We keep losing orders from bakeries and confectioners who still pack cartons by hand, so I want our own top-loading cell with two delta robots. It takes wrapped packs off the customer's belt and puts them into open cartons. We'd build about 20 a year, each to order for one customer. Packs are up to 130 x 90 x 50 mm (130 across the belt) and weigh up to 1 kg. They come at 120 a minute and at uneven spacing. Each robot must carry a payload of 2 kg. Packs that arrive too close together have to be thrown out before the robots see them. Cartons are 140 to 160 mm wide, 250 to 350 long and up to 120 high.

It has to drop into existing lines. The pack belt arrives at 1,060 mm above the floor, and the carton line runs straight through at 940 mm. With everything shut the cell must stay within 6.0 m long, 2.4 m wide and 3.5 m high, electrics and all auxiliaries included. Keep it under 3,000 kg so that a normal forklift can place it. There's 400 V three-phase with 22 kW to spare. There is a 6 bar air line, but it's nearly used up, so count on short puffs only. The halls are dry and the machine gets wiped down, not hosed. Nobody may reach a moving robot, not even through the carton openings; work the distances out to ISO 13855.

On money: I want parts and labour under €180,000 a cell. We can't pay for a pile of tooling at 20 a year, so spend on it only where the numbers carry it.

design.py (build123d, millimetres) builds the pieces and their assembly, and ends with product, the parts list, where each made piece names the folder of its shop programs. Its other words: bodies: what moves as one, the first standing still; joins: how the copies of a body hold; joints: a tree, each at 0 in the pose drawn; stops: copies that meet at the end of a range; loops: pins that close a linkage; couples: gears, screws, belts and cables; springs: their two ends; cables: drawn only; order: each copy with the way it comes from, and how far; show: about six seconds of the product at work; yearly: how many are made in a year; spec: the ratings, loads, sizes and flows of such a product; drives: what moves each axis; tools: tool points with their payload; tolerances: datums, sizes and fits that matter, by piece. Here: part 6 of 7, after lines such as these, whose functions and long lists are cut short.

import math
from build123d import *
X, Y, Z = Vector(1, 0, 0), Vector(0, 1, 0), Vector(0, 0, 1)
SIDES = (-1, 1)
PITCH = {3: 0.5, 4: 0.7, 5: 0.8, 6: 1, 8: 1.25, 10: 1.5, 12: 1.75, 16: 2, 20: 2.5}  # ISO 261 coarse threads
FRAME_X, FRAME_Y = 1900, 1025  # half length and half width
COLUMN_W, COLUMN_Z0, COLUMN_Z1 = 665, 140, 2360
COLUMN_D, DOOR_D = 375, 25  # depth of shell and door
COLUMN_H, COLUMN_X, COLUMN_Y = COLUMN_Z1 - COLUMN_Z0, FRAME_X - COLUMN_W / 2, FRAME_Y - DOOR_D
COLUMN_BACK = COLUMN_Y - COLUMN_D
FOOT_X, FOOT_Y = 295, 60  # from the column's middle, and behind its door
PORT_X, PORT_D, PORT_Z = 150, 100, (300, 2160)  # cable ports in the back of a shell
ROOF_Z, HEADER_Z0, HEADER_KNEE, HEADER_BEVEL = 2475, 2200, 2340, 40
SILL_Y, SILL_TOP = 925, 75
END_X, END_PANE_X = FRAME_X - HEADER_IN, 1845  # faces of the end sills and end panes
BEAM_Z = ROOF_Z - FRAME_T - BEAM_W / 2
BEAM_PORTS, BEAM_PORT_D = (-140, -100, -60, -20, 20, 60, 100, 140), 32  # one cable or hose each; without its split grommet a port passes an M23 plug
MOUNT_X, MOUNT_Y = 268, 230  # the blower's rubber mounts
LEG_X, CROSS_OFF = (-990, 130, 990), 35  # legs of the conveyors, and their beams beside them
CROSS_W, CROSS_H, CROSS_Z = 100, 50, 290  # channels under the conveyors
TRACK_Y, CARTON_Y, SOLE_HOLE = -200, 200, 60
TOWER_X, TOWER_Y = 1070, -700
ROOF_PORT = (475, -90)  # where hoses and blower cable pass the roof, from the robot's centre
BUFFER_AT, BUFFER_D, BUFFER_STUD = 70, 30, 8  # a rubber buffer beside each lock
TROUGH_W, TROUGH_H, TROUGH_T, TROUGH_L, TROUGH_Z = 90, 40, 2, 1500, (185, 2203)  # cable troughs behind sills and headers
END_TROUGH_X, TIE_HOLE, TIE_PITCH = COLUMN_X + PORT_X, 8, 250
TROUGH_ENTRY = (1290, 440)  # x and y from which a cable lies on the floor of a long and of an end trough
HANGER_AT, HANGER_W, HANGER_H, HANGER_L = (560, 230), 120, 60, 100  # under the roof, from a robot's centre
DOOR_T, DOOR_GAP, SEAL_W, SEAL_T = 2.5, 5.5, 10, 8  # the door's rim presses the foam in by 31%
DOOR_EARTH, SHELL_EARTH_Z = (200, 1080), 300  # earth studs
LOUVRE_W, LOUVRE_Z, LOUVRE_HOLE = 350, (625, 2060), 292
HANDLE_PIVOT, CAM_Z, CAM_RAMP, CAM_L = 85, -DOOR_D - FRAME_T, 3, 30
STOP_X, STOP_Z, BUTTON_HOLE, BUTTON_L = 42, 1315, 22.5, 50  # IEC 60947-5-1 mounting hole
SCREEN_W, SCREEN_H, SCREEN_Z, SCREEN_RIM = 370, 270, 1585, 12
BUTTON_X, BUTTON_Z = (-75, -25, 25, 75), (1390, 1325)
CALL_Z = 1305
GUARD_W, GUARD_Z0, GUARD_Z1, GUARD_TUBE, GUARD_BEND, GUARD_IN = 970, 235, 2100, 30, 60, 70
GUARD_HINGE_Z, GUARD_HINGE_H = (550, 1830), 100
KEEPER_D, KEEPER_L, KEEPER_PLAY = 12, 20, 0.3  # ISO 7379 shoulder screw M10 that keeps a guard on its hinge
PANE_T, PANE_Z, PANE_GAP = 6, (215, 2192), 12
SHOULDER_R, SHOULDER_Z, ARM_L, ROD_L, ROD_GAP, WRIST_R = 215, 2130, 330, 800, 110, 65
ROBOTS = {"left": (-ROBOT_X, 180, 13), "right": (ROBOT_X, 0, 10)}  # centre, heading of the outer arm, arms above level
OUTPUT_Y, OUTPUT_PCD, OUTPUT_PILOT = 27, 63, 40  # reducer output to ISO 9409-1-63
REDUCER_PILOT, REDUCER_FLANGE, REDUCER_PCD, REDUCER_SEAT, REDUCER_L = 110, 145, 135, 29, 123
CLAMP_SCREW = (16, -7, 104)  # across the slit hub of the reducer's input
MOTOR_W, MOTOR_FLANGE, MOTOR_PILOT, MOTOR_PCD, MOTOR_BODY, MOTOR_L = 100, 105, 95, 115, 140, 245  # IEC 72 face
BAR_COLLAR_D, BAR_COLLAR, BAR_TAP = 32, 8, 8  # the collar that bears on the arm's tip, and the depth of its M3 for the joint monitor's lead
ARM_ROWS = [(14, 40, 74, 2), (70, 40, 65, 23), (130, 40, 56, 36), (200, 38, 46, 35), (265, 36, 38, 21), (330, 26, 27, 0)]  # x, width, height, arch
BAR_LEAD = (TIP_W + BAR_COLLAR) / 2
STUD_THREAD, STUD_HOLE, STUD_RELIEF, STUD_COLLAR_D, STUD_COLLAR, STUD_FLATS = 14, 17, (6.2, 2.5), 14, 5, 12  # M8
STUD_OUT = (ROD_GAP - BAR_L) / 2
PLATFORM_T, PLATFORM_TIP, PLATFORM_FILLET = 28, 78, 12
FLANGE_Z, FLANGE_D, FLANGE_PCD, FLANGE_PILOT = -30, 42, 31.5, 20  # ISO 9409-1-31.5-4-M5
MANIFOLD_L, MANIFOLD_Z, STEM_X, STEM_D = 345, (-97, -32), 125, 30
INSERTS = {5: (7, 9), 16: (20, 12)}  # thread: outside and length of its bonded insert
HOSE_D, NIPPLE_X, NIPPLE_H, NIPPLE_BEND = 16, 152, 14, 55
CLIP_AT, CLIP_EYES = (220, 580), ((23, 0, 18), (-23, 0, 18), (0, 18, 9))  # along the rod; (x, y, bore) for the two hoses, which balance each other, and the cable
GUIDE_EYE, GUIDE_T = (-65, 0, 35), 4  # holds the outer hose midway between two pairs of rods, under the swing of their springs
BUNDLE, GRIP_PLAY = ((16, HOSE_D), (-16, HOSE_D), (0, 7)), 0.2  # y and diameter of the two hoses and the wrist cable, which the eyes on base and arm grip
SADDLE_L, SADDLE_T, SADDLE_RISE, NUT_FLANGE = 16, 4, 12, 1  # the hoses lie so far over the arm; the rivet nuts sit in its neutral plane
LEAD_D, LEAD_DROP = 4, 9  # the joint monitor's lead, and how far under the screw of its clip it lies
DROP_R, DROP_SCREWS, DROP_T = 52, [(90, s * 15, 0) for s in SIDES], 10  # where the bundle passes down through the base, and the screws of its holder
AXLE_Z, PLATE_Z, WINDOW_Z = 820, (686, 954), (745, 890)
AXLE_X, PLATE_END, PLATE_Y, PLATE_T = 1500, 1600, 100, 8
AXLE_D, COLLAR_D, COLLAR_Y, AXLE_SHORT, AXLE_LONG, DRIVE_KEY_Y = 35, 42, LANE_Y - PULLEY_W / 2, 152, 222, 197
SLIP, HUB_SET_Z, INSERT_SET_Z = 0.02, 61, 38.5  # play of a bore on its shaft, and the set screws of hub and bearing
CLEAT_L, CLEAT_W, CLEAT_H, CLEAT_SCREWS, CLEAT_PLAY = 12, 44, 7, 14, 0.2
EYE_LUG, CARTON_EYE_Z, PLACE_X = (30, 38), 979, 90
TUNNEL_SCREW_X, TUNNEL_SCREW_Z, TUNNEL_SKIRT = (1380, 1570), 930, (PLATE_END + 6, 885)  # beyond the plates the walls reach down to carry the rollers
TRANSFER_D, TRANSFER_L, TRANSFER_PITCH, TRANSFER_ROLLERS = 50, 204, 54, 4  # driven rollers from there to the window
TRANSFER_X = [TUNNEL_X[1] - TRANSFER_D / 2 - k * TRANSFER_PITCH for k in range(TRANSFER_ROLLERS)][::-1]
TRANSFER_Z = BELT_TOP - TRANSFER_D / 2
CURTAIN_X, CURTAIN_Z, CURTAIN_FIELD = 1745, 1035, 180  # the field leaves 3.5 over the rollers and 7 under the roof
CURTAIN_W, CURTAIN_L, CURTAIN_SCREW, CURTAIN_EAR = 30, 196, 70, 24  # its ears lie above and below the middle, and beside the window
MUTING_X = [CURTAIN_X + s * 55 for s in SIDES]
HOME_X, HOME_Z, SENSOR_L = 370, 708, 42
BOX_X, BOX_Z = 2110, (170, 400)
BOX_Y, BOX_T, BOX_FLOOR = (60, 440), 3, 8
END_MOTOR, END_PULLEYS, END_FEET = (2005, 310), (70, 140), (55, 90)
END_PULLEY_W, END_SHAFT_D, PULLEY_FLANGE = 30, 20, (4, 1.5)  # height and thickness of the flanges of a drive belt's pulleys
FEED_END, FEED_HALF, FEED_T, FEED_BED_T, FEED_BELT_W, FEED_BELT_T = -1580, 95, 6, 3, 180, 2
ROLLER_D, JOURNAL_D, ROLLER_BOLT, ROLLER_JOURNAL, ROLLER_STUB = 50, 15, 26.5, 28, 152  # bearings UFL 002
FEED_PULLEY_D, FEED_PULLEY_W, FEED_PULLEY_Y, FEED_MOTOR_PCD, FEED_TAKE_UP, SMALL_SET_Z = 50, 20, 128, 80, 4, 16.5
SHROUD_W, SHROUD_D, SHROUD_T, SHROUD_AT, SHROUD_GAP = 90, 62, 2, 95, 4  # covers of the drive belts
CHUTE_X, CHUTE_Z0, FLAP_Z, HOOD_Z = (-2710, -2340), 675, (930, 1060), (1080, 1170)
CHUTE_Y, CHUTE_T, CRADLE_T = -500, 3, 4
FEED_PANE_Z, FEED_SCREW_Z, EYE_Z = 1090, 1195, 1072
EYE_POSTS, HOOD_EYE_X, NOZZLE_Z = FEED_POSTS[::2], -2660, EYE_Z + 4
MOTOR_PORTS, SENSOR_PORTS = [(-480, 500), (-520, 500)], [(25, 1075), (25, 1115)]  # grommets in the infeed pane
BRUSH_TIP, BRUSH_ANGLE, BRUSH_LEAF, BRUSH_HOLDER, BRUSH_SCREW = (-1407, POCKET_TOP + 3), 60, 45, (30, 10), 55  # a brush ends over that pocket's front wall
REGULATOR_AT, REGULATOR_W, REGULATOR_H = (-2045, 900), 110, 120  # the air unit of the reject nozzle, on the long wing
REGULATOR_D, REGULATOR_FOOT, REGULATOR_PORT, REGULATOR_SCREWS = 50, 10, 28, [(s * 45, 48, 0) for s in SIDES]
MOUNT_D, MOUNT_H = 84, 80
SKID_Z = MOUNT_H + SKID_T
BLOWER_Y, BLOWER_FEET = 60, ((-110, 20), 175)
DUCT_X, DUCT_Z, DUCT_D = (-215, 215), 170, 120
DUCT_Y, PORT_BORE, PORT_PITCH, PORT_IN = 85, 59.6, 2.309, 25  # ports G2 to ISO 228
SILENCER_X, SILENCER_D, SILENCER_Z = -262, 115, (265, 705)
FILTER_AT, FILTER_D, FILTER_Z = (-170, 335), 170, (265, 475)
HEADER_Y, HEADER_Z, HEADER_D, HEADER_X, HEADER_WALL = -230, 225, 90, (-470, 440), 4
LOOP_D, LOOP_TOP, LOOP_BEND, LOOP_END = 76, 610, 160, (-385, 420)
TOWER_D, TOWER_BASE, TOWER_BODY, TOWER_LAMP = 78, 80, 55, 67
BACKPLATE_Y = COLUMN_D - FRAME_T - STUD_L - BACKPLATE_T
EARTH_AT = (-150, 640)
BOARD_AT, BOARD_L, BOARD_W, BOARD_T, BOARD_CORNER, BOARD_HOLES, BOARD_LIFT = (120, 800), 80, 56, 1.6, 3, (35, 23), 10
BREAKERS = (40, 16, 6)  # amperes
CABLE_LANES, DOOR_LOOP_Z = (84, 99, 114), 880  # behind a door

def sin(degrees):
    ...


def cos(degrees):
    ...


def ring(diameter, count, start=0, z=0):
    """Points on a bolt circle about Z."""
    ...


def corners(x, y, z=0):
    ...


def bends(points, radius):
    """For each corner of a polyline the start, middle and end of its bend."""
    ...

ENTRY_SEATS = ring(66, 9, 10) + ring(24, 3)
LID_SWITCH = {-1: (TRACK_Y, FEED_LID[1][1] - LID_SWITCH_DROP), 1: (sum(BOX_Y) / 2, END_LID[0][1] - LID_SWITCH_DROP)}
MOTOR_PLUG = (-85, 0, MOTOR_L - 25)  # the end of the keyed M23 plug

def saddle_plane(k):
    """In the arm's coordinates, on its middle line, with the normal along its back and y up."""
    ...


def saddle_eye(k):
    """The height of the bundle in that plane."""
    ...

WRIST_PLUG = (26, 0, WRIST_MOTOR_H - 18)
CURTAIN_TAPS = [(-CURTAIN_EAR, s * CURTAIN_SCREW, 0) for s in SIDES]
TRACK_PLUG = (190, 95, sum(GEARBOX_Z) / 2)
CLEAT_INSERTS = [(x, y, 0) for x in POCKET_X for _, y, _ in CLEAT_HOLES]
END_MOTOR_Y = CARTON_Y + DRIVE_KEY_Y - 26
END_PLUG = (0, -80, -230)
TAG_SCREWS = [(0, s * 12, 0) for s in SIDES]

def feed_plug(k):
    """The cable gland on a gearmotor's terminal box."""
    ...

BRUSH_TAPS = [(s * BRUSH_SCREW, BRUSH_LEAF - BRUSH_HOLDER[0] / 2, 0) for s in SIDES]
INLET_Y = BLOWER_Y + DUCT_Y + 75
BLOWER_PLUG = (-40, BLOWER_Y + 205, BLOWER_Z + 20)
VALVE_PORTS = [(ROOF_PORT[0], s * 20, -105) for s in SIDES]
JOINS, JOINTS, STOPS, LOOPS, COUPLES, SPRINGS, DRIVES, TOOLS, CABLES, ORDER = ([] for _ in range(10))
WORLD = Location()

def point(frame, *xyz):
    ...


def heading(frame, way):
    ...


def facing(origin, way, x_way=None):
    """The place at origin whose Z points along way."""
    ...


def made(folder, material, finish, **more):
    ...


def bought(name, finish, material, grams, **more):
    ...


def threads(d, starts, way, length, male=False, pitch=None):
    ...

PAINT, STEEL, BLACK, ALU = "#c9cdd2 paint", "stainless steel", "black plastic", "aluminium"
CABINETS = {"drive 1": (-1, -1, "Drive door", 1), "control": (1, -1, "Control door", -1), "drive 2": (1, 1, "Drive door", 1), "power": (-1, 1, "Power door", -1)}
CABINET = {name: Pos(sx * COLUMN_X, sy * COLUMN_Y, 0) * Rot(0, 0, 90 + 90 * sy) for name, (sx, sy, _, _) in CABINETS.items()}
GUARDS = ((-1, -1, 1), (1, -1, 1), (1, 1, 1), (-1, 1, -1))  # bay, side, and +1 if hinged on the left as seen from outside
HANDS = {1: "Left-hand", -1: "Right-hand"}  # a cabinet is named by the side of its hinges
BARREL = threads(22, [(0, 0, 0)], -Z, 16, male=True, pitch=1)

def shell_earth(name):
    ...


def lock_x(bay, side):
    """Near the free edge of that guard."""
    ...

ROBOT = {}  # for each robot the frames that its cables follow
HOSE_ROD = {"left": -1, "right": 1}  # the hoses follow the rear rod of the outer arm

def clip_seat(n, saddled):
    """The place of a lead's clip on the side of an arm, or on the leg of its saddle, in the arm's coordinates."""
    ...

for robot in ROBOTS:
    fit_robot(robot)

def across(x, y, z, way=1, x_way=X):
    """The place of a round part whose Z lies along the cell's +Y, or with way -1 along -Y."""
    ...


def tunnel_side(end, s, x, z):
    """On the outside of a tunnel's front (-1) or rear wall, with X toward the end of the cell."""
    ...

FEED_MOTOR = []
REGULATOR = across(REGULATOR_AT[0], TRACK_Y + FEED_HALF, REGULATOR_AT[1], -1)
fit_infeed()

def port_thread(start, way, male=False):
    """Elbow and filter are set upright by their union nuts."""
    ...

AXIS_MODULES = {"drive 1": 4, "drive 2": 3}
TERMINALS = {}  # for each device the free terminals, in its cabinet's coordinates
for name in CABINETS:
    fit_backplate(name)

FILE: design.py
# Supply rails
#   400 V, three-phase, 40 A: mains cable, terminals, main switch, main breaker, line filter, contactors 1 and 2 in series, all in 10 mm2 (cables 20
#     and 18); from there short taps in 4 mm2 (cable 14) to the two blower starters (11 A each, with their own breakers) and to the 16 A breakers of
#     the two supply modules (5 A each at full rate), and in 1.5 mm2 (cable 10) to the 6 A breaker of the power supply
#   560 V DC, 20 A: from each supply module in cable 8 to its axis modules, one after the other, with a braking resistor
#   24 V DC, 40 A, of which 31 are drawn: from the power supply in 10 mm2 (cable 14) to the terminals; from their 20 A fuses in 4 mm2 (cable 12) to
#     each drive cabinet, on from drive 1 behind 10 A in 2.5 mm2 (cable 10) to the control cabinet, behind 10 A in 1.5 mm2 (cable 7) to the remote IOs
#     of the two rear cabinets, which feed the motor rollers, and behind 6 A in 1 mm2 (cable 6) to each other device; its minus is earthed
#   Earth: the mains cable's green and yellow core, and from each cabinet's terminals a 10 mm2 wire each to its backplate, its shell and its door;
#     every motor is earthed through its cable
#   Air, from the plant's line: hose 8 to the regulator on the infeed, and at 6 bar on to the valve of the reject nozzle
# Loads, their drivers and their cables
#   Shoulder motors (3 A, 9 A peak) with brake (24 V 0.6 A) and encoder: one channel of an axis module (6 A, 18 A peak) each, hybrid cable 14
#   Wrist motors (1 A, 3 A peak) with encoder: the fourth channel of the robot's two modules, hybrid cable 7 along the outer arm and rod
#   Train motors (4 A, 10 A peak), carton motor and infeed motors (1.2 A), with encoders: axis modules 3 and 4, hybrid cables 14 and 10
#   Blowers: motor starters, cable 14. Vacuum valves and switches, reject nozzle, home sensors, fans, call buttons, push buttons
#     and signal tower: 24 V inputs and outputs (0.5 A; fans 2.5 A) of the nearest remote IO, cables 4 to 6
#   Motor rollers of the two tunnels (2.4 A): a safe output of the nearest remote IO each, cable 5
#   Stop buttons, eight guard locks, lid switches and light curtains: two-channel safe inputs of the remote IOs, cable 5. Any of them starts a
#     safe stop 1: a two-channel safe output to each axis module (cable 5) has it brake its axes at peak torque, take the torque off and close
#     the brakes; the motor rollers' outputs and then both contactors drop. Curtain 15 ms, bus and controller 45, braking 140: 0.2 s asks for
#     400 (ISO 13855), and a tunnel ends 500 behind its curtain
#   Joint monitors: 24 V from the terminals, a lead to the terminal of each elbow bar, three outputs to the remote IO; the current goes on through
#     balls, contact pins, sockets and tubes to the platform, and back through the wrist motor's earth
#   Motion controller, safety controller, touch panel, remote IOs and supply modules: real-time Ethernet, cable 6, and each its
#     24 V from the terminals, cable 6, or 7 to the remote IOs of the two rear cabinets

POWER, MOTOR_LEAD, SIGNAL, BUS, EARTH, HOSE = "black rubber", "#9b9da0 rubber", "#c8cacc rubber", "#3f9b4a rubber", "#b9c52c rubber", "white rubber"
SEATS = {}  # how many cables each port and each cabinet has, and how full each trough is


def laid(points, d, body="frame", frame=WORLD):
    """The stations of a cable of diameter d along a polyline."""
    arcs, points = bends(points, 3.1 * d), [Vector(p) for p in points]
    ways = [(b - a).normalized() for a, b in zip(points, points[1:])]
    stations = [(points[0], ways[0]), *(pair for arc, before, after in zip(arcs, ways, ways[1:]) for pair in ((arc[0], before), (arc[2], after))), (points[-1], ways[-1])]
    return [[body, point(frame, *at), heading(frame, way)] for at, way in stations]


def station(body, frame, at, way):
    return [[body, point(frame, *at), heading(frame, Vector(way).normalized())]]


def cable(d, finish, *runs):
    """Between two runs the cable hangs free."""
    CABLES.append({"d": d, "finish": finish, "through": [at for run in runs for at in run]})


def count(key):
    SEATS[key] = SEATS.get(key, -1) + 1
    return SEATS[key]


def within(frame, points):
    return [point(frame, *p) for p in points]


def tapped(name, label, lane):
    """From a device's next free terminal forward to a lane."""
    x, y, z = TERMINALS[name, label].pop(0)
    return within(CABINET[name], [(x, y, z), (x, lane, z)])


def link(name, first, second, d, finish):
    lane = CABLE_LANES[count(name) % 3]
    cable(d, finish, laid(tapped(name, first, lane) + tapped(name, second, lane)[::-1], d))


def leaving(name, label, high, d, inner=True):
    """From a device out through the upper or lower port, on the side toward the bays or toward the end of the cell."""
    sx, sy, _, _ = CABINETS[name]
    lane, (dx, dz, _) = CABLE_LANES[count(name) % 3], ENTRY_SEATS[count((name, high, inner))]
    x, z = PORT_X * sx * sy * (1 if inner else -1) + dx, COLUMN_Z0 + PORT_Z[high] + dz
    return tapped(name, label, lane) + within(CABINET[name], [(x, lane, z), (x, COLUMN_D + 12 + 3.1 * d, z)])


def troughed(name, high, d, inner, to):
    """From a cabinet along the next free lane of its long trough (inner) or its end trough, tied down at each pair of holes."""
    sx, sy, _, _ = CABINETS[name]
    key = ("long", sy, high) if inner else ("end", sx, high, 0 if high else sy)  # in a lower end trough the leads from front and rear don't meet
    SEATS[key] = SEATS.get(key, 0) + d + 1
    lane, z = SEATS[key] - d / 2 + 4 * TROUGH_T - TROUGH_W / 2, TROUGH_Z[high] + TROUGH_T + d / 2
    if inner:
        return [(x, sy * (COLUMN_BACK - TROUGH_W / 2 + lane), z) for x in (sx * TROUGH_ENTRY[0], to)]
    return [(sx * (END_TROUGH_X + lane), y, z) for y in (sy * TROUGH_ENTRY[1], to)]


def lead(name, label, high, d, finish, points, inner=True, to=None):
    """From a device to the points; with to, it runs so far in the trough first."""
    cable(d, finish, laid(leaving(name, label, high, d, inner) + (troughed(name, high, d, inner, to) if to is not None else []) + points, d))

def trunk(first, second, d, finish):
    """Through an upper trough from one cabinet's device to another's."""
    sx, sy, _, _ = CABINETS[second[0]]
    inner = sy == CABINETS[first[0]][1]
    lead(*first, True, d, finish, leaving(*second, True, d, inner)[::-1], inner, sx * TROUGH_ENTRY[0] if inner else sy * TROUGH_ENTRY[1])


def from_door(name, x, z, depth, label, d, finish):
    """From a part on a door to its hinge side, along the hinge, and on to a device."""
    # Along the hinge it hangs in a loop with 100 to spare; it is drawn without the loop
    side, k, way = -CABINETS[name][3], count((name, "door")), math.copysign(1, DOOR_LOOP_Z - z)
    y, edge = max(depth - DOOR_D + 3.5 * d, 45 + k), side * (270 - 6 * k)
    door = [(x, depth - DOOR_D, z), (x, y, z), (edge, y, z), (edge, y, DOOR_LOOP_Z - way * 170)]
    lane, turn = 135 + 5 * k, DOOR_LOOP_Z + way * (60 + 7 * d)
    fixed = within(CABINET[name], [(edge, lane, DOOR_LOOP_Z + way * 60), (edge, lane, turn), (TERMINALS[name, label][0][0], lane, turn)])
    cable(d, finish, laid(door, d, f"{name} door", CABINET[name]), laid(fixed + tapped(name, label, lane)[::-1], d))


def wire_cabinets():
    for d, pairs in ((18, (("main breaker", "filter"), ("filter", "contactor 1"), ("contactor 1", "contactor 2"))),
                     (14, (("contactor 2", "drive 1 breaker"), ("drive 1 breaker", "drive 2 breaker"), ("contactor 2", "left starter"), ("left starter", "right starter"))),
                     (10, (("main breaker", "supply breaker"), ("supply breaker", "supply")))):
        for first, second in pairs:
            link("power", first, second, d, POWER)
    link("power", "supply", "terminals", 14, SIGNAL)
    for label in ("contactor 1", "contactor 2", "left starter", "right starter"):
        link("power", "io", label, 6, SIGNAL)
    for label in ("controller", "safety", "panel io"):
        link("control", "terminals", label, 6, SIGNAL)
    for first, second in (("controller", "safety"), ("safety", "io"), ("io", "panel io")):
        link("control", first, second, 6, BUS)
    for name, (_, side, _, hand) in CABINETS.items():
        link(name, "terminals", "io", 7 if side > 0 else 6, SIGNAL)
        blocks = "mains" if name == "power" else "terminals"
        for lug in (CABINET[name] * facing((EARTH_AT[0], BACKPLATE_Y, EARTH_AT[1]), -Y, X), shell_earth(name) * Pos(0, 0, 2)):
            cable(6, EARTH, laid(within(lug, [(0, 22, 3.5), (0, 50, 3.5), (0, 90, 90)]) + tapped(name, blocks, 200)[::-1], 6))
        from_door(name, -hand * DOOR_EARTH[0], DOOR_EARTH[1] + 17, DOOR_T + 9, blocks, 6, EARTH)
        from_door(name, 0, LOUVRE_Z[0], 95, "io", 5, SIGNAL)
        if name in AXIS_MODULES:
            from_door(name, hand * STOP_X, STOP_Z, BUTTON_L, "io", 5, SIGNAL)
            for first, second, d, finish in ((0, "resistor", 8, POWER), ("terminals", 0, 6, SIGNAL), ("io", 0, 6, BUS), ("terminals", "supply", 4, SIGNAL), ("io", "outputs", 4, SIGNAL),
                                             *((k, k + 1, 8, POWER) for k in range(AXIS_MODULES[name])), *(("io", k + 1, 5, SIGNAL) for k in range(AXIS_MODULES[name]))):
                link(name, first, second, d, finish)
    for s, label in zip(SIDES, ("mains", "main breaker")):
        from_door("power", -STOP_X, STOP_Z + 30 * s, 90, label, 18, POWER)
    from_door("control", 0, SCREEN_Z, 50, "controller", 6, BUS)
    for x in BUTTON_X:
        for z in BUTTON_Z:
            from_door("control", x, z, BUTTON_L, "panel io", 4, SIGNAL)
    from_door("control", 0, SCREEN_Z + 30, 50, "terminals", 6, SIGNAL)
    lead("power", "mains", False, 20, POWER, [(FOOT_X - COLUMN_X, 460, z) for z in (250, 0)])  # from a duct in the floor
    for name in AXIS_MODULES:
        trunk(("power", f"{name} breaker"), (name, 0), 14, POWER)
        trunk(("power", "terminals"), (name, "terminals"), 12, SIGNAL)
        trunk(("control", "controller"), (name, "io"), 6, BUS)
    trunk(("drive 1", "terminals"), ("control", "terminals"), 10, SIGNAL)
    trunk(("drive 1", "io"), ("power", "io"), 6, BUS)


def wire_robot(robot, name):
    centre, hand, shoulders = (ROBOT[robot][key] for key in ("centre", "hand", "shoulders"))
    rear = HOSE_ROD[robot]
    arm, rod = (f"{robot} arm 1", shoulders[0]["arm"]), (f"{robot} rod 1{'ab'[rear > 0]}", shoulders[0]["rod"])
    platform, gripper, roof = (f"{robot} platform", hand), (f"{robot} gripper", hand), Pos(ROBOTS[robot][0], 0, ROOF_Z)

    def over_base(label, d, port, dz=0, to=170):
        """Through the hanger and a port of the outer beam."""
        x = HANGER_AT[0] + 30 - port / 2
        return leaving(name, label, True, d) + within(centre, [(x, HANGER_AT[1] + 110, BEAM_Z + dz), (x, port, BEAM_Z + dz), (to, port, BEAM_Z + dz)])

    def down_the_rod(y, eye, d):
        """In a loop that allows for the arm's whole swing, through the saddles on the outer arm, round the elbow and its springs, and through the clips."""
        loop = [station("frame", centre, (r, y, z), way) for (r, z), way in (((DROP_R, 2185), -Z), ((DROP_R + 50, 2135), X), ((DROP_R + 98, 2171), (0.3, 0, 1)), ((DROP_R + 146, 2207), X))]
        eyes = [[station(*arm, plane.from_local_coords((y, saddle_eye(n) + (HOSE_D - d) / 2, s * SADDLE_L / 2)), plane.z_dir) for s in SIDES] for n, plane in enumerate(map(saddle_plane, (0, 1)))]
        top = [station(*arm, (x, y, arch + height / 2 + SADDLE_RISE), (1, 0, slope)) for (x, _, height, arch), slope in zip(ARM_ROWS[2:4], (0.03, -0.2))]
        return [*loop, *eyes[0], *top, *eyes[1], station(*arm, (ARM_L, y, 50), X), station(*arm, (ARM_L + 56, 1.2 * y + 22 * rear, -5), (0, 0.3 * rear, -1)), station(*rod, (eye[0], 46, 85), (0, -0.2, 1)),
                station(*rod, (*eye[:2], CLIP_AT[0] - 10), Z), station(*rod, (*eye[:2], CLIP_AT[1] + 20), Z)]

    for k, (shoulder, port) in enumerate(zip(shoulders, (BEAM_PORTS[6], BEAM_PORTS[7], BEAM_PORTS[3]))):
        turn, plug, limb = shoulder["turn"], point(shoulder["motor"], *MOTOR_PLUG), (f"{robot} arm {k + 1}", shoulder["arm"])
        reach, dz = OUTPUT_Y + REDUCER_L + MOTOR_PLUG[2], 5 * (k - 1)
        loop = [(25, 45, BEAM_Z - 11), (25, 45, 2290), (50, 150, 2150), (50, 160, 1945), (50, 290, 1935), (50, 495, 2050), (55, reach, SHOULDER_Z)]
        cable(14, MOTOR_LEAD, laid(over_base(1 + k // 2, 14, port, to=-20 if k == 1 else 170) + within(turn, loop) + [plug], 14))
        root, tip = ([station(limb[0], limb[1] * clip_seat(n, k == 0), (s * 5, -LEAD_DROP, LEAD_D / 2 + 1), X) for s in SIDES] for n in (0, 1))
        side = [station(*limb, (x, -width / 2 - 3, arch - LEAD_DROP), X) for x, width, _, arch in ARM_ROWS[2:4]]
        slack = [(0, -15, BEAM_Z + dz), (0, -15, 2260), (110, -45, 2240), (125, -45, 2090), (175, -38, 2090), (205, -36, 2115)]
        cable(LEAD_D, SIGNAL, laid(over_base("arms", LEAD_D, BEAM_PORTS[4], dz) + within(centre, [(45, 32, BEAM_Z + dz)]) + within(turn, slack), LEAD_D),
              station(*limb, (36, -33, -LEAD_DROP - 2), X), *root, *side, *tip,
              station(*limb, (ARM_L - BAR_COLLAR_D / 2 - 14, -BAR_LEAD, 0), X), station(*limb, (ARM_L - BAR_COLLAR_D / 2 - 6, -BAR_LEAD, 0), X))
    plug = PLATFORM_T / 2 + WRIST_PLUG[2]
    # Below the last clip the wrist cable and the outer hose each lie in a bow, which is drawn out when the rods lean furthest
    wrist = [station(*rod, (-45 * rear, 30, CLIP_AT[1] + 120), (-1.4 * rear, -1, 0.6)), station(*platform, (85, -20 * rear, plug), (-1, 0.4 * rear, 0.5)),
             *(station(*platform, (WRIST_PLUG[0] + out, 0, plug), -X) for out in (8, 0))]
    cable(7, HOSE, laid(over_base(2, 7, BEAM_PORTS[5]) + within(centre, [(DROP_R - (HOSE_D - 7) / 2, 0, z) for z in (BEAM_Z, 2300)]), 7), *down_the_rod(0, CLIP_EYES[2], 7), *wrist)
    # Each hose ends in a free loop under the rods, over 600 and 520 long, and in a swivel elbow: enough for half a turn either way round the platform
    near, far = (25, 150) if rear < 0 else (80, 190)
    inner = [((150, near, 60), (-0.2, 0.9, -0.35)), ((118, far, 45), Y), ((175, far + 57, 55), X), ((232, far, 60), -Y)]
    outer = [((120, 115 * rear, 70), (-1, 0.1 * rear, -1)), ((20, 70 * rear, 30), (-1, -0.8 * rear, 0.2)), (GUIDE_EYE, (-1, -0.1 * rear, 0)), ((-130, -25 - 5 * rear, 35), (-1, -1, 0.2)),
             ((-150, -140, 55), -Y), ((-200, -192, 50), -X), ((-250, -140, 50), Y)]
    hoses = list(zip((1, -1), CLIP_EYES, (inner, outer)[::-rear]))
    for (x, y, z), port, height, (s, eye, loop) in zip(VALVE_PORTS, BEAM_PORTS[1:], (50, 70), hoses[::-rear]):
        drop = [(x, HEADER_Y + y, HEADER_Z + z + 16), (x, HEADER_Y + y, height), (x, port, height), (x, port, BEAM_Z - ROOF_Z), (230, port, BEAM_Z - ROOF_Z)]
        lean, knee = Vector(s * rear * sin(NIPPLE_BEND), 0, -cos(NIPPLE_BEND)), Vector(-s * rear * NIPPLE_X, 0, MANIFOLD_Z[1] + NIPPLE_H)
        cable(HOSE_D, HOSE, laid(within(roof, drop) + within(centre, [(DROP_R, BUNDLE[0][0] * s, z) for z in (BEAM_Z + 26, 2300)]), HOSE_D), *down_the_rod(BUNDLE[0][0] * s, eye, HOSE_D),
              *(station(*platform, *at) for at in loop), station(*gripper, knee - lean * 36, lean), station(*gripper, knee - lean * NIPPLE_H, lean))
    (px, py), (hx, hy), at = ROOF_PORT, HANGER_AT, ROBOTS[robot][0]
    lead("power", f"{robot} starter", True, 14, POWER, within(roof, [
        (hx - 90, COLUMN_BACK - 50, -180), (hx - 25, hy + 130, -25), (hx - 25, hy - 110, -25), (px + 25, py + 5, -25), (px + 25, py + 5, 64), (px + 25, 60, 64), (px + 25, 200, 8), (MOUNT_X, 340, 8),
        (MOUNT_X, 340, 170), (BLOWER_PLUG[0], 340, BLOWER_PLUG[2]), BLOWER_PLUG]), to=at + hx - 200)
    lead("power" if robot == "left" else name, "io", True, 6, SIGNAL, within(roof, [(hx - 150, COLUMN_BACK - 60, -190)] * (robot == "left") + [
        (hx - 48, hy + 130, -12), (hx - 48, hy - 80, -12), (px - 25, 30, -12), (px - 25, py, -12), (px - 25, py, 170), (px - 10, HEADER_Y + 70, 170), (px - 10, HEADER_Y + 42, 170)]),
        to=at + hx - 250 if robot == "left" else None)


def wire_conveyors():
    x, y, reach, wall = AXLE_X - TRACK_PLUG[0], TRACK_Y - PLATE_Y - PLATE_T - TRACK_PLUG[2], TRACK_PLUG[1], 10 - COLUMN_BACK
    over, under = AXLE_Z + reach + 60, AXLE_Z - reach - 60
    lead("drive 1", 3, False, 14, POWER, [(-x, y - 130, 560), (-x, y - 130, over), (-x, y, over), (-x, y, AXLE_Z + reach)])
    lead("drive 2", 3, False, 14, POWER, [(END_TROUGH_X - 30, -TROUGH_ENTRY[1] - 40, 290), (COLUMN_X, wall, 350), (COLUMN_X, wall, under), (x, wall, under), (x, y, under), (x, y, AXLE_Z - reach)],
         False, -TROUGH_ENTRY[1] + 100)
    x, y, z = point(across(END_MOTOR[0], END_MOTOR_Y, END_MOTOR[1]), *END_PLUG)
    lead("drive 2", 3, False, 10, POWER, [(1770, y, 440), (x, y, 440), (x, y, z)], False)
    for k, (seat, port) in enumerate(zip(FEED_MOTOR, MOTOR_PORTS)):
        x, y, z = point(seat, *feed_plug(k))
        tray = [(-2080, -582, 490), (-2160, -582, 362), (x + 50, -582, 362), (x, -582, z)] if k == 0 else [(x, port[0], z)]
        lead("drive 1", 4 - k, False, 10, POWER, [(-1780, *port), (-2000, *port), *tray, (x, y, z)], False)
    outer, (port_y, port_z) = TRACK_Y + FEED_HALF + FEED_T, SENSOR_PORTS[1]
    x, y = sum(CHUTE_X) / 2, outer + CHUTE_T + 56
    tails = [(EYE_POSTS[1], outer + SENSOR_L, EYE_Z), (x + 14, y - 26, NOZZLE_Z), (HOOD_EYE_X, outer + CHUTE_T + SENSOR_L, NOZZLE_Z), (EYE_POSTS[0], outer + SENSOR_L, EYE_Z)]
    for k, (tail, (dy, dz, _)) in enumerate(zip(tails, corners(4, 4))):
        lane, riser = outer + 68 + 6 * k, (-1766 + dz, port_y + dy)
        end = [(x + 90, lane, port_z), (x + 60, *tail[1:]), tail] if k == 1 else [(tail[0] + 60, lane, port_z), (tail[0], lane, tail[2]), tail]
        lead("drive 1", "io", False, 5, SIGNAL, [(*riser, 420), (*riser, port_z + dz), (-1900, port_y + dy, port_z + dz), (-2020, lane, port_z), *end], False, -60)
    (port_y, port_z), lane, duct = SENSOR_PORTS[0], outer + 100, (FOOT_X - COLUMN_X, TROUGH_ENTRY[1] + 60)
    supply = [(*duct, 0), (*duct, CROSS_Z), (-END_TROUGH_X, duct[1], CROSS_Z), *troughed("power", False, 8, False, port_y + 70)]
    inlet, outlet = (point(REGULATOR, s * REGULATOR_W / 2, 0, REGULATOR_PORT) for s in (1, -1))
    cable(8, HOSE, laid([*supply, (-1780, port_y, 480), (-1780, port_y, port_z), (-1890, port_y, port_z), (-1890, port_y, inlet[2]), (-1890, *inlet[1:]), inlet], 8))
    cable(8, HOSE, laid([outlet, (-2305, *outlet[1:]), (-2305, lane, outlet[2]), (-2305, lane, NOZZLE_Z), (x, lane, NOZZLE_Z), (x, y, NOZZLE_Z)], 8))
    sensors = [("control", LEG_X[1], (HOME_X, TRACK_Y + s * (PLATE_Y + PLATE_T + SENSOR_L), HOME_Z), s) for s in SIDES]
    sensors += [(name, leg, (x + PLACE_X, CARTON_Y + PLATE_Y + PLATE_T + SENSOR_L, CARTON_EYE_Z), 1) for name, leg, (x, _, _) in zip(("power", "drive 2"), LEG_X[::2], ROBOTS.values())]
    for name, leg, (x, y, z), s in sensors:  # tied along a cross beam and up beside a leg
        sx, sy, _, _ = CABINETS[name]
        beside, low = leg + CROSS_OFF + sx * (CROSS_W / 2 + 4), CROSS_Z - 20 + 4 * s
        lead(name, "io", False, 5, SIGNAL, [(beside, sy * (COLUMN_BACK - 60), low), (beside, y + s * 20, low), (beside, y + s * 20, z), (x, y + s * 20, z), (x, y, z)], to=beside + sx * (40 + 5 * s))


def wire_guards():
    cabinet = {(sx, sy): name for name, (sx, sy, _, _) in CABINETS.items()}
    for bay, side, _ in GUARDS:
        x, y, over = lock_x(bay, side), side * SILL_Y, TROUGH_Z[1] + TROUGH_H + 25
        lead(cabinet[bay, side], "io", False, 5, SIGNAL, [(x, side * 600, GUARD_Z0), (x, y, GUARD_Z0)], to=x + bay * 80)
        lead(cabinet[bay, side], "io", True, 5, SIGNAL, [(x, side * 600, over), (x, y - side * 30, over), (x, y - side * 30, GUARD_Z1), (x, y, GUARD_Z1)], to=x + bay * 80)
    for side in SIDES:
        y = side * (FRAME_Y - BUTTON_L)
        lead(cabinet[1, side], "io", False, 5, SIGNAL, [(0, side * 600, GUARD_Z0), (0, y - side * 30, GUARD_Z0), (0, y - side * 30, CALL_Z), (0, y, CALL_Z)], to=80)
    for end in SIDES:
        name = cabinet[end, 1]
        for s in SIDES:
            x, y, _ = point(tunnel_side(end, s, CURTAIN_X, CURTAIN_Z), 0, 0, CURTAIN_W / 2)
            lead(name, "io", False, 5, SIGNAL, [(x, y, 420), (x, y, CURTAIN_Z - CURTAIN_L / 2)], False, y + 50)
            for at in MUTING_X:
                x, y, z = point(tunnel_side(end, s, at, CARTON_EYE_Z), 0, 0, SENSOR_L)
                lead(name, "io", False, 5, SIGNAL, [(x, y + s * 18, 420), (x, y + s * 18, z), (x, y, z)], False, y + 60)
        x, y = end * TRANSFER_X[0], CARTON_Y - (TRANSFER_L / 2 + PLATE_Y + PLATE_T) / 2
        lead(name, "io", False, 5, SIGNAL, [(x + end * 30, y, 420), (x, y, TUNNEL_SKIRT[1] - 60), (x, y, TRANSFER_Z - 9)], False, y + 50)
    for end, (y, z) in LID_SWITCH.items():
        x, riser = end * (END_PANE_X - PANE_T - SENSOR_L), max(y, 50)
        bridge = [(x - end * 25, riser, z)] if riser != y else []
        lead(cabinet[end, 1], "io", False, 5, SIGNAL, [(x - end * 25, riser, 420), *bridge, (x - end * 25, y, z), (x, y, z)], False, riser + 50)
    lead("control", "io", True, 6, SIGNAL, [(TOWER_X + 40, -560, 2360), (TOWER_X, TOWER_Y, 2400), (TOWER_X, TOWER_Y, ROOF_Z + TOWER_BASE)])


wire_robot("left", "drive 1")
wire_robot("right", "drive 2")
wire_conveyors()
wire_guards()
wire_cabinets()

PIECES = {
    **{name: made(name.lower().replace(" ", "_").replace("-", "_"), "mild steel S235", PAINT) for name in (
        "Left-hand shell", "Right-hand shell", "Cabinet floor", "Lintel", "Cabinet cap", "Backplate pillar", "Centre post", "Post floor", "Bay sill", "Infeed sill", "Drive sill",
        "Cross beam", "Pane angle", "End header", "Left header", "Right header", "Robot beam", "Left roof", "Right roof", "Cabinet roof", "Door rib", "Long trough", "End trough", "Cable hanger",
        "Lock bracket")},
    **{name: made(name.lower().replace(" ", "_"), "steel DC01", PAINT) for name in ("Drive door", "Control door", "Power door")},
    **{name: made(name.lower().replace(" ", "_"), "PC", "clear") for name in ("Guard pane", "Infeed pane", "Outfeed pane")},
    "Beam grommet": bought("split grommet 32", "black rubber", "rubber EPDM", 4.5),
    "Pane screw": bought("button screw M6 x 14 with captive washer 18", STEEL, "stainless steel 304", 8, threads=threads(6, [(0, 0, 0)], -Z, 12, male=True)),
    "Long pane screw": bought("button screw M6 x 20 with captive washer 18", STEEL, "stainless steel 304", 9, threads=threads(6, [(0, 0, 0)], -Z, 18, male=True)),
    "Earth stud": bought("earthing weld stud M6 x 12, flange 20", "copper", "mild steel S235", 7, threads=threads(6, [(0, 0, 2)], Z, 10, male=True)),
    "Earth lug": bought("ring cable lug M6", "copper", "copper", 4),
    "Post cap": made("post_cap", "PA12", PAINT),
    **{name: made(name.lower().replace(" ", "_"), "stainless steel 304", "#55585c paint") for name in ("Guard hoop", "Mirrored hoop")},
    "Frame foot": bought("levelling foot 130, spindle M20", STEEL, "stainless steel 304", 1900, threads=threads(20, [(0, 0, 178)], -Z, 60, male=True)),
    "Frame knuckle": bought("weld-on hinge 24 x 100 with stop, frame half", PAINT, "structural steel S355", 200),
    **{f"{hand} knuckle": bought(f"weld-on hinge 24 x 100 with stop, {hand.lower()} door half", PAINT, "structural steel S355", 130) for hand in HANDS.values()},
    "Guard hinge pin": bought("weld-on hinge 36 x 100 with stop, pin half, tapped M10", STEEL, "stainless steel 304", 710,
                              threads=threads(10, [(0, 0, GUARD_HINGE_H / 2 + KEEPER_PLAY - KEEPER_L)], -Z, 20)),
    "Hinge keeper": bought("shoulder screw ISO 7379 12 x 20, M10", STEEL, "stainless steel 304", 44, threads=threads(10, [(0, 0, 0)], -Z, 16, male=True)),
    "Long hinge keeper": bought("shoulder screw ISO 7379 12 x 30, M10", STEEL, "stainless steel 304", 53, threads=threads(10, [(0, 0, 0)], -Z, 16, male=True)),
    "Hinge cover": made("hinge_cover", "acrylic", "white plastic"),
    "Guard hinge socket": bought("weld-on hinge 36 x 100 with stop, socket half", STEEL, "stainless steel 304", 380),
    "Door hinge bolt": bought("grooved hinge pin 12 x 90 with head", STEEL, "stainless steel 304", 85),
    "Weld nut": bought("weld nut DIN 929 M12", PAINT, "mild steel S235", 17, threads=threads(12, [(0, 0, 0)], Z, 10.8)),
    "Ring nut": bought("ring nut M22 x 1", BLACK, "PA6 V0", 4, threads=threads(22, [(0, 0, 0)], Z, 6, pitch=1)),
    "Handle nut": bought("ring nut M18 x 1", STEEL, "stainless steel 304", 9, threads=threads(18, [(0, 0, 0)], Z, 6, pitch=1)),
    "Handle cam": bought("cam 30 with ramps for a swing handle, 7 square", STEEL, "stainless steel 304", 25),
    "Switch block": bought("three-pole switch block 400 V 40 A", "grey plastic", "PA6 V0", 280),
    "Door seal": bought("self-adhesive door seal, EPDM foam 10 x 8", "black rubber", "foam", 70),
    "Handle plate": bought(HANDLE := "swing handle with detent and key lock", BLACK, "PA6-GF30", 110, threads=threads(18, [(0, 0, 0), (0, -2 * HANDLE_PIVOT, 0)], -Z, 12, male=True, pitch=1)),
    "Handle lever": bought(HANDLE, BLACK, "PA6-GF30", 120, threads=threads(5, [(0, 0, CAM_Z - 3.8)], Z, 14)),
    "Louvre": bought("snap-in louvre with filter mat, cut-out 292", "#d8d8d4 plastic", "ABS V0", 900),
    "Cabinet fan": bought("filter fan 24 V 50 W", "dark grey plastic", "PBT-GF30 V0", 2200),
    "Push button": bought("push button 22 mm, 24 V", BLACK, "PA6 V0", 45, threads=BARREL),
    "Stop button": bought("emergency stop button 22 mm, two channels, 24 V", "#d9480f plastic", "PA6 V0", 80, threads=BARREL),
    "Stop collar": bought("yellow collar for a 22 mm switch", "#f5b82e plastic", "PC", 8),
    "Main switch": bought("lockable handle of the main switch", "#c0281e plastic", "PA6 V0", 70, threads=BARREL),
    "Call plate": bought("yellow plate for a 22 mm switch", "#e8e84a plastic", "PC", 20),
    "Call button": bought("lit door request button 22 mm, 24 V", "#2a2390 plastic", "PC V0", 90, threads=BARREL),
    "Screen case": bought("touch panel 12 inch, 24 V 30 W", "#25272a plastic", "PC-ABS V0", 3200),
    "Screen glass": bought("touch panel 12 inch, 24 V 30 W", "#9a9a9a plastic", "glass", 250),
    "Guard armature": bought("coded armature, cushioned in rubber, on a screw-on saddle for tube 30", "dark grey paint", "stainless steel 430", 150),
    "Guard buffer": bought("rubber buffer 30 x 25 with stud M6", "black rubber", "rubber NR", 25, threads=threads(6, [(0, 0, 0)], -Z, BUFFER_STUD, male=True)),
    "Guard lock": bought("coded guard switch with holding magnet 500 N, 24 V", "dark grey plastic", "PA6-GF30", 180),
    "Robot base": made("robot_base", "aluminium 6061-T6", "#5b6068 paint"),
    "Drive bracket": made("drive_bracket", "aluminium 6061-T6", "#4a4e55 paint"),
    "Reducer housing": bought(REDUCER := "two-stage planetary reducer 31:1, flange output 63, taper bearings and lip seal, 350 Nm", "#6a6e75 paint", "steel C45", 4300,
                              threads=threads(8, ring(MOTOR_PCD, 4, 45, REDUCER_L), -Z, 18)),
    "Reducer output": bought(REDUCER, "steel", "alloy steel 42CrMo4", 2100, threads=threads(6, ring(OUTPUT_PCD, 6), Z, 12)),
    "Reducer input": bought(REDUCER, "steel", "case-hardening steel 16MnCr5", 300, threads=threads(5, [(CLAMP_SCREW[0], 0.75, CLAMP_SCREW[2])], Y, 16)),
    "Motor case": bought(SERVO := "servo motor 400 V 1.2 kW 3.2 Nm with 24 V brake and absolute encoder", "#1d2030 paint", "aluminium 6063-T6", 1400),
    "Motor stator": bought(SERVO, "copper", "electrical steel M270-35A", 2300),
    "Motor rotor": bought(SERVO, "steel", "steel C45", 1500),
    "Motor brake": bought(SERVO, "blackened steel", "steel C45", 700),
    "Motor encoder": bought(SERVO, "#2a5a8a plastic", "PBT-GF30", 150),
    "Motor cover": bought(SERVO, "#b9bcc0 paint", "aluminium A380", 450),
    "Upper arm": made("upper_arm", "aluminium A356", "black paint"),
    "Arm hub": made("arm_hub", "aluminium 7075-T6", ALU),
    "Hub cap": made("hub_cap", "acetal (POM)", BLACK),
    "Elbow bar": made("elbow_bar", "aluminium 6061-T6", "black anodised aluminium"),
    "Ball stud": made("ball_stud", "stainless steel 420", STEEL, threads=threads(8, [(0, 0, -STUD_OUT - STUD_THREAD)], Z, STUD_THREAD - 2.5, male=True)),
    "Rod tube": bought("carbon fibre tube 20 x 17 x 656", BLACK, "carbon fibre", 89),
    "Rod socket": made("rod_socket", "aluminium 6061-T6", "black anodised aluminium"),
    "Socket liner": made("socket_liner", "acetal (POM)", BLACK),
    "Contact pin": bought("spring contact pin 3, knurled to press in, gilt, 1 A", "brass", "brass C360", 0.4),
    "Lead terminal": bought("screw-in terminal M3 with crimp sleeve", "brass", "brass C360", 1.6, threads=threads(3, [(0, 0, 0)], -Z, 5, male=True)),
    "Snap ring": bought("round wire snap ring 20 x 1 for a ball socket", STEEL, "stainless spring steel 301", 0.38),
    "Spring pin": made("spring_pin", "stainless steel 303", STEEL),
    "Rod spring": made("rod_spring", "stainless steel 304", STEEL),
    **{name: made(name.lower().replace(" ", "_"), "PA12", BLACK) for name in ("Hose clip", "Root saddle", "Tip saddle", "Bundle holder")},
    "Lead clip": bought("P-clip for cable 4, hole M5", BLACK, "PA6", 0.5),
    "Platform": made("platform", "aluminium 6061-T6", ALU),
    "Wrist motor": bought(WRIST := "servo gearmotor 100 W, planetary 16:1, flange output 31.5 on a crossed-roller bearing for 60 Nm of tilt, absolute encoder", "#1c1c1e paint",
                          "aluminium 6063-T6", 880),
    "Wrist shaft": bought(WRIST, "steel", "alloy steel 42CrMo4", 260, threads=threads(5, ring(FLANGE_PCD, 4, 45, FLANGE_Z), Z, 9)),
    "Hose guide": made("hose_guide", "PA12", BLACK),
    "Tool coupling": made("tool_coupling", "aluminium 6061-T6", ALU),
    "Manifold": made("manifold", "PA12", "#7d7f82 plastic"),
    **{f"Insert M{d}": bought(f"threaded insert M{d} for plastics", "brass", "brass C360", round(0.0067 * (outside ** 2 - d ** 2) * length, 1), threads=threads(d, [(0, 0, 0)], Z, length, pitch=min(PITCH[d], 1.5)))
       for d, (outside, length) in INSERTS.items()},
    "Dust trap": made("dust_trap", "PA12", "#e2e2e2 plastic"),
    "Trap gasket": made("trap_gasket", "rubber EPDM", "white rubber"),
    "Cup holder": made("cup_holder", "PA12", BLACK),
    "Suction cup": bought("bellows suction cup 34", "#4b3aa8 rubber", "silicone", 12),
    "Hose elbow": bought("push-in swivel elbow M16 x 1.5 for hose 16", BLACK, "PBT-GF30", 28, threads=threads(16, [(0, 0, 0)], -Z, 10, male=True, pitch=1.5)),
    **{name: made(name.lower().replace(" ", "_"), "stainless steel 304", STEEL) for name in (
        "Track plate", "Track bed", "Track leg", "Track sole", "Jack lug", "Guide lip", "Drive axle", "Tail axle", "Drive lid",
        "Carton rail", "Rail arm", "Photocell lug", "Carton tunnel", "Tunnel wall", "Tunnel floor", "Slide rail")},
    "Slat": made("slat", "acetal (POM)", "#8d8f90 plastic"),
    "Light curtain": bought("safety light curtain 24 V, type 4, resolution 14, field 180 without dead zone; sender or receiver", "#e8c21a paint", "aluminium 6063-T6", 300,
                            threads=threads(5, CURTAIN_TAPS, Z, 10)),
    "Muting sensor": bought("photocell M12 with background suppression, range 60, 24 V", BLACK, "PBT-GF30", 25, threads=threads(12, [(0, 0, 0)], -Z, 12, male=True, pitch=1)),
    "Transfer shell": bought(TRANSFER := "conveyor roller 50 x 204 on ball bearings, two grooves, axle tapped M8", STEEL, "stainless steel 304", 620),
    "Transfer axle": bought(TRANSFER, STEEL, "stainless steel 304", 480, threads=(TRANSFER_TAPS := [t for s in SIDES for t in threads(8, [(0, 0, s * (PLATE_Y + PLATE_T))], -s * Z, 20)])),
    "Motor roller shell": bought(MOTOR_ROLLER := "motor roller 50 x 204, 24 V 35 W, 0.6 m/s, with its controller inside, two grooves, axle tapped M8", STEEL, "stainless steel 304", 620),
    "Motor roller axle": bought(MOTOR_ROLLER, STEEL, "stainless steel 304", 1100, threads=TRANSFER_TAPS),
    "Round belt": bought("endless round belt 4 x 225, stretched by a tenth", "#3f9b4a rubber", "TPU", 4),
    "Wear strip": made("wear_strip", "HDPE", "white plastic"),
    "Pocket": made("pocket", "acetal (POM)", BLACK),
    "Drive box": made("drive_box", "mild steel S235", "#17181a paint"),
    "Drive floor": made("drive_floor", "mild steel S235", "#17181a paint"),
    "Drive pane": made("drive_pane", "PC", "clear"),
    "Axle key": bought("parallel key DIN 6885 A 10 x 8 x 40", STEEL, "stainless steel 304", 24),
    "Track pulley": bought("timing pulley AT5, 150 teeth, guide groove K6, bore 35 with keyway and set screw", ALU, "aluminium 6061-T6", 3000, threads=threads(6, [(0, 33, HUB_SET_Z)], -Y, 15.5)),
    "Idler pulley": bought(IDLER := "idler pulley AT5, 150 teeth, guide groove K6, on two ball bearings 6007", ALU, "aluminium 6061-T6", 2800),
    "Idler hub": bought(IDLER, "steel", "bearing steel 100Cr6", 700, threads=threads(6, [(0, 24, HUB_SET_Z)], -Y, 6.5)),
    "Bearing housing": bought(FLANGE_UNIT := "flange bearing UCFL 207, sealed", STEEL, "stainless steel 304", 850),
    "Bearing insert": bought(FLANGE_UNIT, STEEL, "stainless steel 420", 480, threads=threads(6, [(0, 24, INSERT_SET_Z)], -Y, 6.5)),
    "Track gearmotor": bought(TRACK_SERVO := "right-angle servo gearmotor 400 V 1.5 kW, 10:1, hollow shaft 35 with fixing and forcing disc, absolute encoder", "#151517 paint", "aluminium A380", 14500),
    "Track output": bought(TRACK_SERVO, "steel", "alloy steel 42CrMo4", 2500),
    "Track belt": bought(TRACK_BELT := "timing belt 50 AT5 x 6750, one of a matched pair, with steel cords, guide K6, pin joint and 20 welded cleats with M5 inserts", "#8d8f90 rubber", "TPU", 1200),
    "Belt cleats": bought(TRACK_BELT, "#8d8f90 rubber", "TPU", 210, threads=threads(5, CLEAT_INSERTS, Z, CLEAT_H)),
    "Carton belt": bought("timing belt 170 AT5 x 6750 with grip cover, guide K6 and pin joint", "#8d8f90 rubber", "TPU", 4500),
    "End belt": bought("timing belt 25 HTD 1776-8M", "black rubber", "rubber CR", 250),
    "Large pulley": bought("timing pulley HTD 8M, 56 teeth, with two flanges, keyway and set screw", ALU, "aluminium 6061-T6", 1050, threads=threads(6, [(0, AXLE_D / 2, END_PULLEY_W / 2)], Y, 51)),
    "Small pulley": bought("timing pulley HTD 8M, 28 teeth, with two flanges, keyway and set screw", ALU, "aluminium 6061-T6", 260, threads=threads(6, [(0, END_SHAFT_D / 2, END_PULLEY_W / 2)], Y, 23.5)),
    "End gearmotor": bought(END_SERVO := "servo gearmotor 400 V 0.4 kW, 30:1, on feet", "#151517 paint", "aluminium A380", 9000,
                            threads=threads(8, [(x, END_MOTOR[1] - BOX_Z[0] - BOX_FLOOR, z - 115) for x, z, _ in corners(*END_FEET)], -Y, 16)),
    "End shaft": bought(END_SERVO, "steel", "steel C45", 500),
    "Star knob": bought("star knob 40 with stud M6 x 20", "light grey plastic", "PA6-GF30", 27, threads=threads(6, [(0, 0, 0)], -Z, 20, male=True)),
    "Home magnet": bought("rod magnet 6 x 20, NdFeB N42 sealed in a stainless sleeve, poles at its ends", STEEL, "stainless steel 304", 4.2),
    "Home sensor": bought("Hall switch M12 for either pole, 2.5 mT, 24 V", STEEL, "stainless steel 304", 30, threads=threads(12, [(0, 0, 0)], -Z, 12, male=True, pitch=1)),

    **{name: made(name.lower().replace(" ", "_"), "stainless steel 304", STEEL) for name in (
        "Feed front plate", "Feed rear plate", "Short bed", "Long bed", "Head roller", "Short shroud", "Long shroud", "Stand leg", "Stand rail", "Stand bar", "Stand pad",
        "Tie plate", "Reject chute", "Reject hood", "Feed lid", "Hood cheek", "Wing stay", "Front filler", "Rear filler",
        "Tail lug", "Tail block", "Lane roof", "Front guide", "Rear guide", "Lane ramp")},
    "Bin cradle": made("bin_cradle", "stainless steel 304", "#17181a paint"),
    "Chute flap": made("chute_flap", "PC", "#9aa59b plastic"),
    "Feed pane": made("feed_pane", "PC", "clear"),
    "Stand foot": bought("levelling foot 110, spindle M16", STEEL, "stainless steel 304", 1100, threads=threads(16, [(0, 0, 150)], -Z, 60, male=True)),
    "Roller shell": bought(TAIL_ROLLER := "conveyor roller 50 x 186 on ball bearings, axle tapped M8", STEEL, "stainless steel 304", 800),
    "Roller axle": bought(TAIL_ROLLER, STEEL, "stainless steel 304", 420, threads=threads(8, [(0, 0, FEED_HALF)], -Z, 20) + threads(8, [(0, 0, -FEED_HALF)], Z, 20)),
    "Small housing": bought(SMALL_UNIT := "flange bearing UFL 002, sealed", STEEL, "stainless steel 304", 70),
    "Small insert": bought(SMALL_UNIT, STEEL, "stainless steel 420", 40, threads=threads(4, [(0, 11, SMALL_SET_Z)], -Y, 3.5)),
    "First gearmotor": bought(FIRST_MOTOR := "two-pole three-phase motor 400 V 0.18 kW with worm gear 10:1 and encoder", "#22242b paint", "aluminium A380", 6000, threads=threads(6, ring(FEED_MOTOR_PCD, 4, 45), -Z, 14)),
    "First output": bought(FIRST_MOTOR, "steel", "steel C45", 350),
    "Second gearmotor": bought(SECOND_MOTOR := "two-pole three-phase motor 400 V 0.37 kW with worm gear 5:1 and encoder", "#22242b paint", "aluminium A380", 11500, threads=threads(6, ring(FEED_MOTOR_PCD, 4, 45), -Z, 14)),
    "Second output": bought(SECOND_MOTOR, "steel", "steel C45", 350),
    "Roller key": bought("parallel key DIN 6885 A 5 x 5 x 16", STEEL, "stainless steel 304", 3),
    "Feed pulley": bought("timing pulley HTD 5M, 32 teeth, with two flanges, keyway and set screw", ALU, "aluminium 6061-T6", 95, threads=threads(4, [(0, JOURNAL_D / 2, FEED_PULLEY_W / 2)], Y, 16)),
    "Short band": bought("conveyor belt 180, food grade, with a plastic lace", "#55585c rubber", "TPU", 390),
    "Long band": bought("conveyor belt 180, food grade, with a plastic lace, long", "#55585c rubber", "TPU", 1010),
    "Short drive belt": bought("timing belt 15 HTD 920-5M", "black rubber", "rubber CR", 50),
    "Long drive belt": bought("timing belt 15 HTD 1450-5M", "black rubber", "rubber CR", 80),
    "Shroud pillar": bought("hexagon spacer M6 x 60, male and female", STEEL, "stainless steel 304", 38,
                            threads=threads(6, [(0, 0, 0)], -Z, FEED_T, male=True) + threads(6, [(0, 0, SHROUD_D - SHROUD_T)], -Z, 14)),
    "Stop brush": bought("strip brush 154 with bristles 100 long, holder tapped M5", BLACK, "PA6", 90, threads=threads(5, BRUSH_TAPS, Z, BRUSH_HOLDER[1])),
    "Air regulator": bought("shut-off valve and filter regulator with gauge on a wall plate, 6 bar, push-in 8", BLACK, "PA6-GF30", 450),
    "Reject bin": bought("bin 440 x 240 x 500 with a low handle", BLACK, "HDPE", 3100),
    "Reject nozzle": bought("air nozzle with solenoid valve 24 V 2 W, 6 bar, push-in 8", ALU, "aluminium 6061-T6", 80, threads=threads(12, [(0, 0, 0)], -Z, 11, male=True, pitch=1)),
    **{name: {"bought": "ISO4035 M12x1", "finish": STEEL, "material": "stainless steel 304"} for name in ("Nozzle nut", "Sensor nut")},
    "Lid switch": bought("coded safety switch M12, range 12, two channels, 24 V", "#e8c21a plastic", "PBT-GF30", 30, threads=threads(12, [(0, 0, 0)], -Z, 12, male=True, pitch=1)),
    "Lid tag": bought("coded tag for a safety switch, tapped M4", "#e8c21a plastic", "PBT-GF30", 35, threads=threads(4, TAG_SCREWS, -Z, 12)),
    "Dead bar": made("dead_bar", "acetal (POM)", "white plastic"),
    "Photocell": bought("photocell M12, 24 V", BLACK, "PBT-GF30", 25, threads=threads(12, [(0, 0, 0)], -Z, 12, male=True, pitch=1)),
    "Cable tray": bought("wire cable tray 45 x 125", STEEL, "stainless steel 304", 1400),
    "Blower skid": made("blower_skid", "mild steel S235", "#e4e6e8 paint"),
    "Vacuum pipe": made("vacuum_pipe", "PVC", "white plastic"),
    "Rubber mount": bought("rubber mount 84 x 80, M10 stud and thread", "black rubber", "rubber NR", 520,
                           threads=threads(10, [(0, 0, 0)], -Z, 25, male=True) + threads(10, [(0, 0, MOUNT_H)], -Z, 16)),
    "Blower": bought("side-channel blower 400 V 5.5 kW, 300 mbar, ports G2", "#525b78 paint", "aluminium A380", 66000,
                     threads=port_thread((DUCT_X[0], BLOWER_Y - DUCT_Y, DUCT_Z), X) + port_thread((FILTER_AT[0], INLET_Y, DUCT_Z), -Y)),
    "Outlet elbow": bought("union elbow G2, male", "#e4e6e8 paint", "stainless steel 304", 750,
                           threads=port_thread((DUCT_X[0], BLOWER_Y - DUCT_Y, DUCT_Z), X, True) + port_thread((SILENCER_X, BLOWER_Y - DUCT_Y, SILENCER_Z[0]), Z, True)),
    "Silencer": bought("exhaust silencer 115 x 440, G2", "#4c4c4e paint", "steel DC01", 3200, threads=port_thread((0, 0, 0), Z)),
    "Inlet filter": bought("inlet filter with union elbow G2 and hose spigot", "#4c4c4e paint", "steel DC01", 4200, threads=port_thread((FILTER_AT[0], INLET_Y, DUCT_Z), -Y, True)),
    "Suction hose": bought("suction hose 64 x 76", "white rubber", "TPU", 900, tube=LOOP_D),
    "Hose clamp": bought("worm-drive hose clamp 70 to 90, band 12", STEEL, "stainless steel 304", 22),
    "Pipe elbow": bought("elbow 90 with hose socket", "#525b90 plastic", "PVC", 550),
    "Pipe clip": bought("pipe clip 90 on a foot M10", "#e4e6e8 plastic", "PP", 210, threads=threads(10, [(0, 0, SKID_Z - HEADER_Z)], Z, 20)),
    "Relief valve": bought("vacuum relief valve 300 mbar on a saddle 90", "#d6d8da plastic", "PVC", 420),
    "Vacuum valve": bought("twin solenoid vacuum valve 24 V 12 W with vent and vacuum switch", "#d6d8da plastic", "PVC", 1200),
    "Grommet": bought("grommet 100", "black rubber", "rubber EPDM", 18),
    "Cable entry": bought("split cable entry 100 with 12 membrane grommets, IP54, with strain relief", "black rubber", "rubber EPDM", 80),
    "Tower base": bought(TOWER := "signal tower 24 V 6 W with three lamps, thread M22", "white plastic", "PC V0", 110, threads=BARREL),
    "Tower body": bought(TOWER, BLACK, "PC V0", 90),
    "Green lamp": bought(TOWER, "#27c93f plastic", "PC", 70),
    "Amber lamp": bought(TOWER, "#f0583c plastic", "PC", 70),
    "Red lamp": bought(TOWER, "#e02a36 plastic", "PC", 70),
    "Rail backplate": made("rail_backplate", "galvanised steel DX51D", "zinc steel"),
    "Drive backplate": made("drive_backplate", "galvanised steel DX51D", "zinc steel"),
    "Joint monitor": made("joint_monitor", "FR4", "green plastic"),
    "Mounting rail": bought("top-hat rail 35 x 7.5 x 480", "zinc steel", "galvanised steel DX51D", 160),
    "Terminal strip": bought("terminal blocks 57 A with earth blocks and fuse terminals", "#8e9194 plastic", "PA6 V0", 420),
    **{f"Breaker {amps} A": bought(f"three-pole circuit breaker 400 V {amps} A", "#e6e6e2 plastic", "PA6 V0", 360) for amps in BREAKERS},
    "Line filter": bought("line filter 400 V 42 A", ALU, "aluminium 5052-H32", 1900),
    "Contactor": bought("safety contactor 400 V 40 A, coil 24 V 4 W", "#55585c plastic", "PA6 V0", 900),
    "Motor starter": bought("motor starter 400 V 12 A with breaker and overload relay, coil 24 V", "#55585c plastic", "PA6 V0", 850),
    "Power supply": bought("power supply 400 V to 24 V 40 A, short-circuit proof", ALU, "aluminium 5052-H32", 2600),
    "Motion controller": bought("motion controller 24 V 35 W", "#33363a plastic", "PC-ABS V0", 1400),
    "Safety controller": bought("safety controller 24 V 8 W", "#f2c318 plastic", "PC-ABS V0", 480),
    "Remote IO": bought("remote IO 24 V with safe inputs and outputs", "#b9bcc0 plastic", "PC-ABS V0", 650),
    "Supply module": bought("drive supply module 400 V 16 A to 560 V DC", "#33363a paint", "aluminium 6063-T6", 5200),
    "Axis module": bought("dual-axis servo drive 560 V, 2 x 6 A, 18 A peak, with brake outputs, safe stop 1 and safe torque off", "#33363a paint", "aluminium 6063-T6", 3800),
    "Braking resistor": bought("braking resistor 47 ohm 300 W with thermal switch", ALU, "aluminium 6063-T6", 1500),
    "Board spacer": bought("hexagon spacer M3 x 10, male and female", "brass", "brass C360", 2, threads=threads(3, [(0, 0, 0)], -Z, 5, male=True) + threads(3, [(0, 0, BOARD_LIFT)], -Z, 7)),
}
STANDARDS = {"Cap screw": "ISO4762", "Hex bolt": "ISO4017", "Button screw": "ISO7380", "Countersunk screw": "ISO10642",
             "Set screw": "ISO4026", "Nut": "ISO4032", "Lock nut": "ISO4035", "Dowel": "ISO2338"}
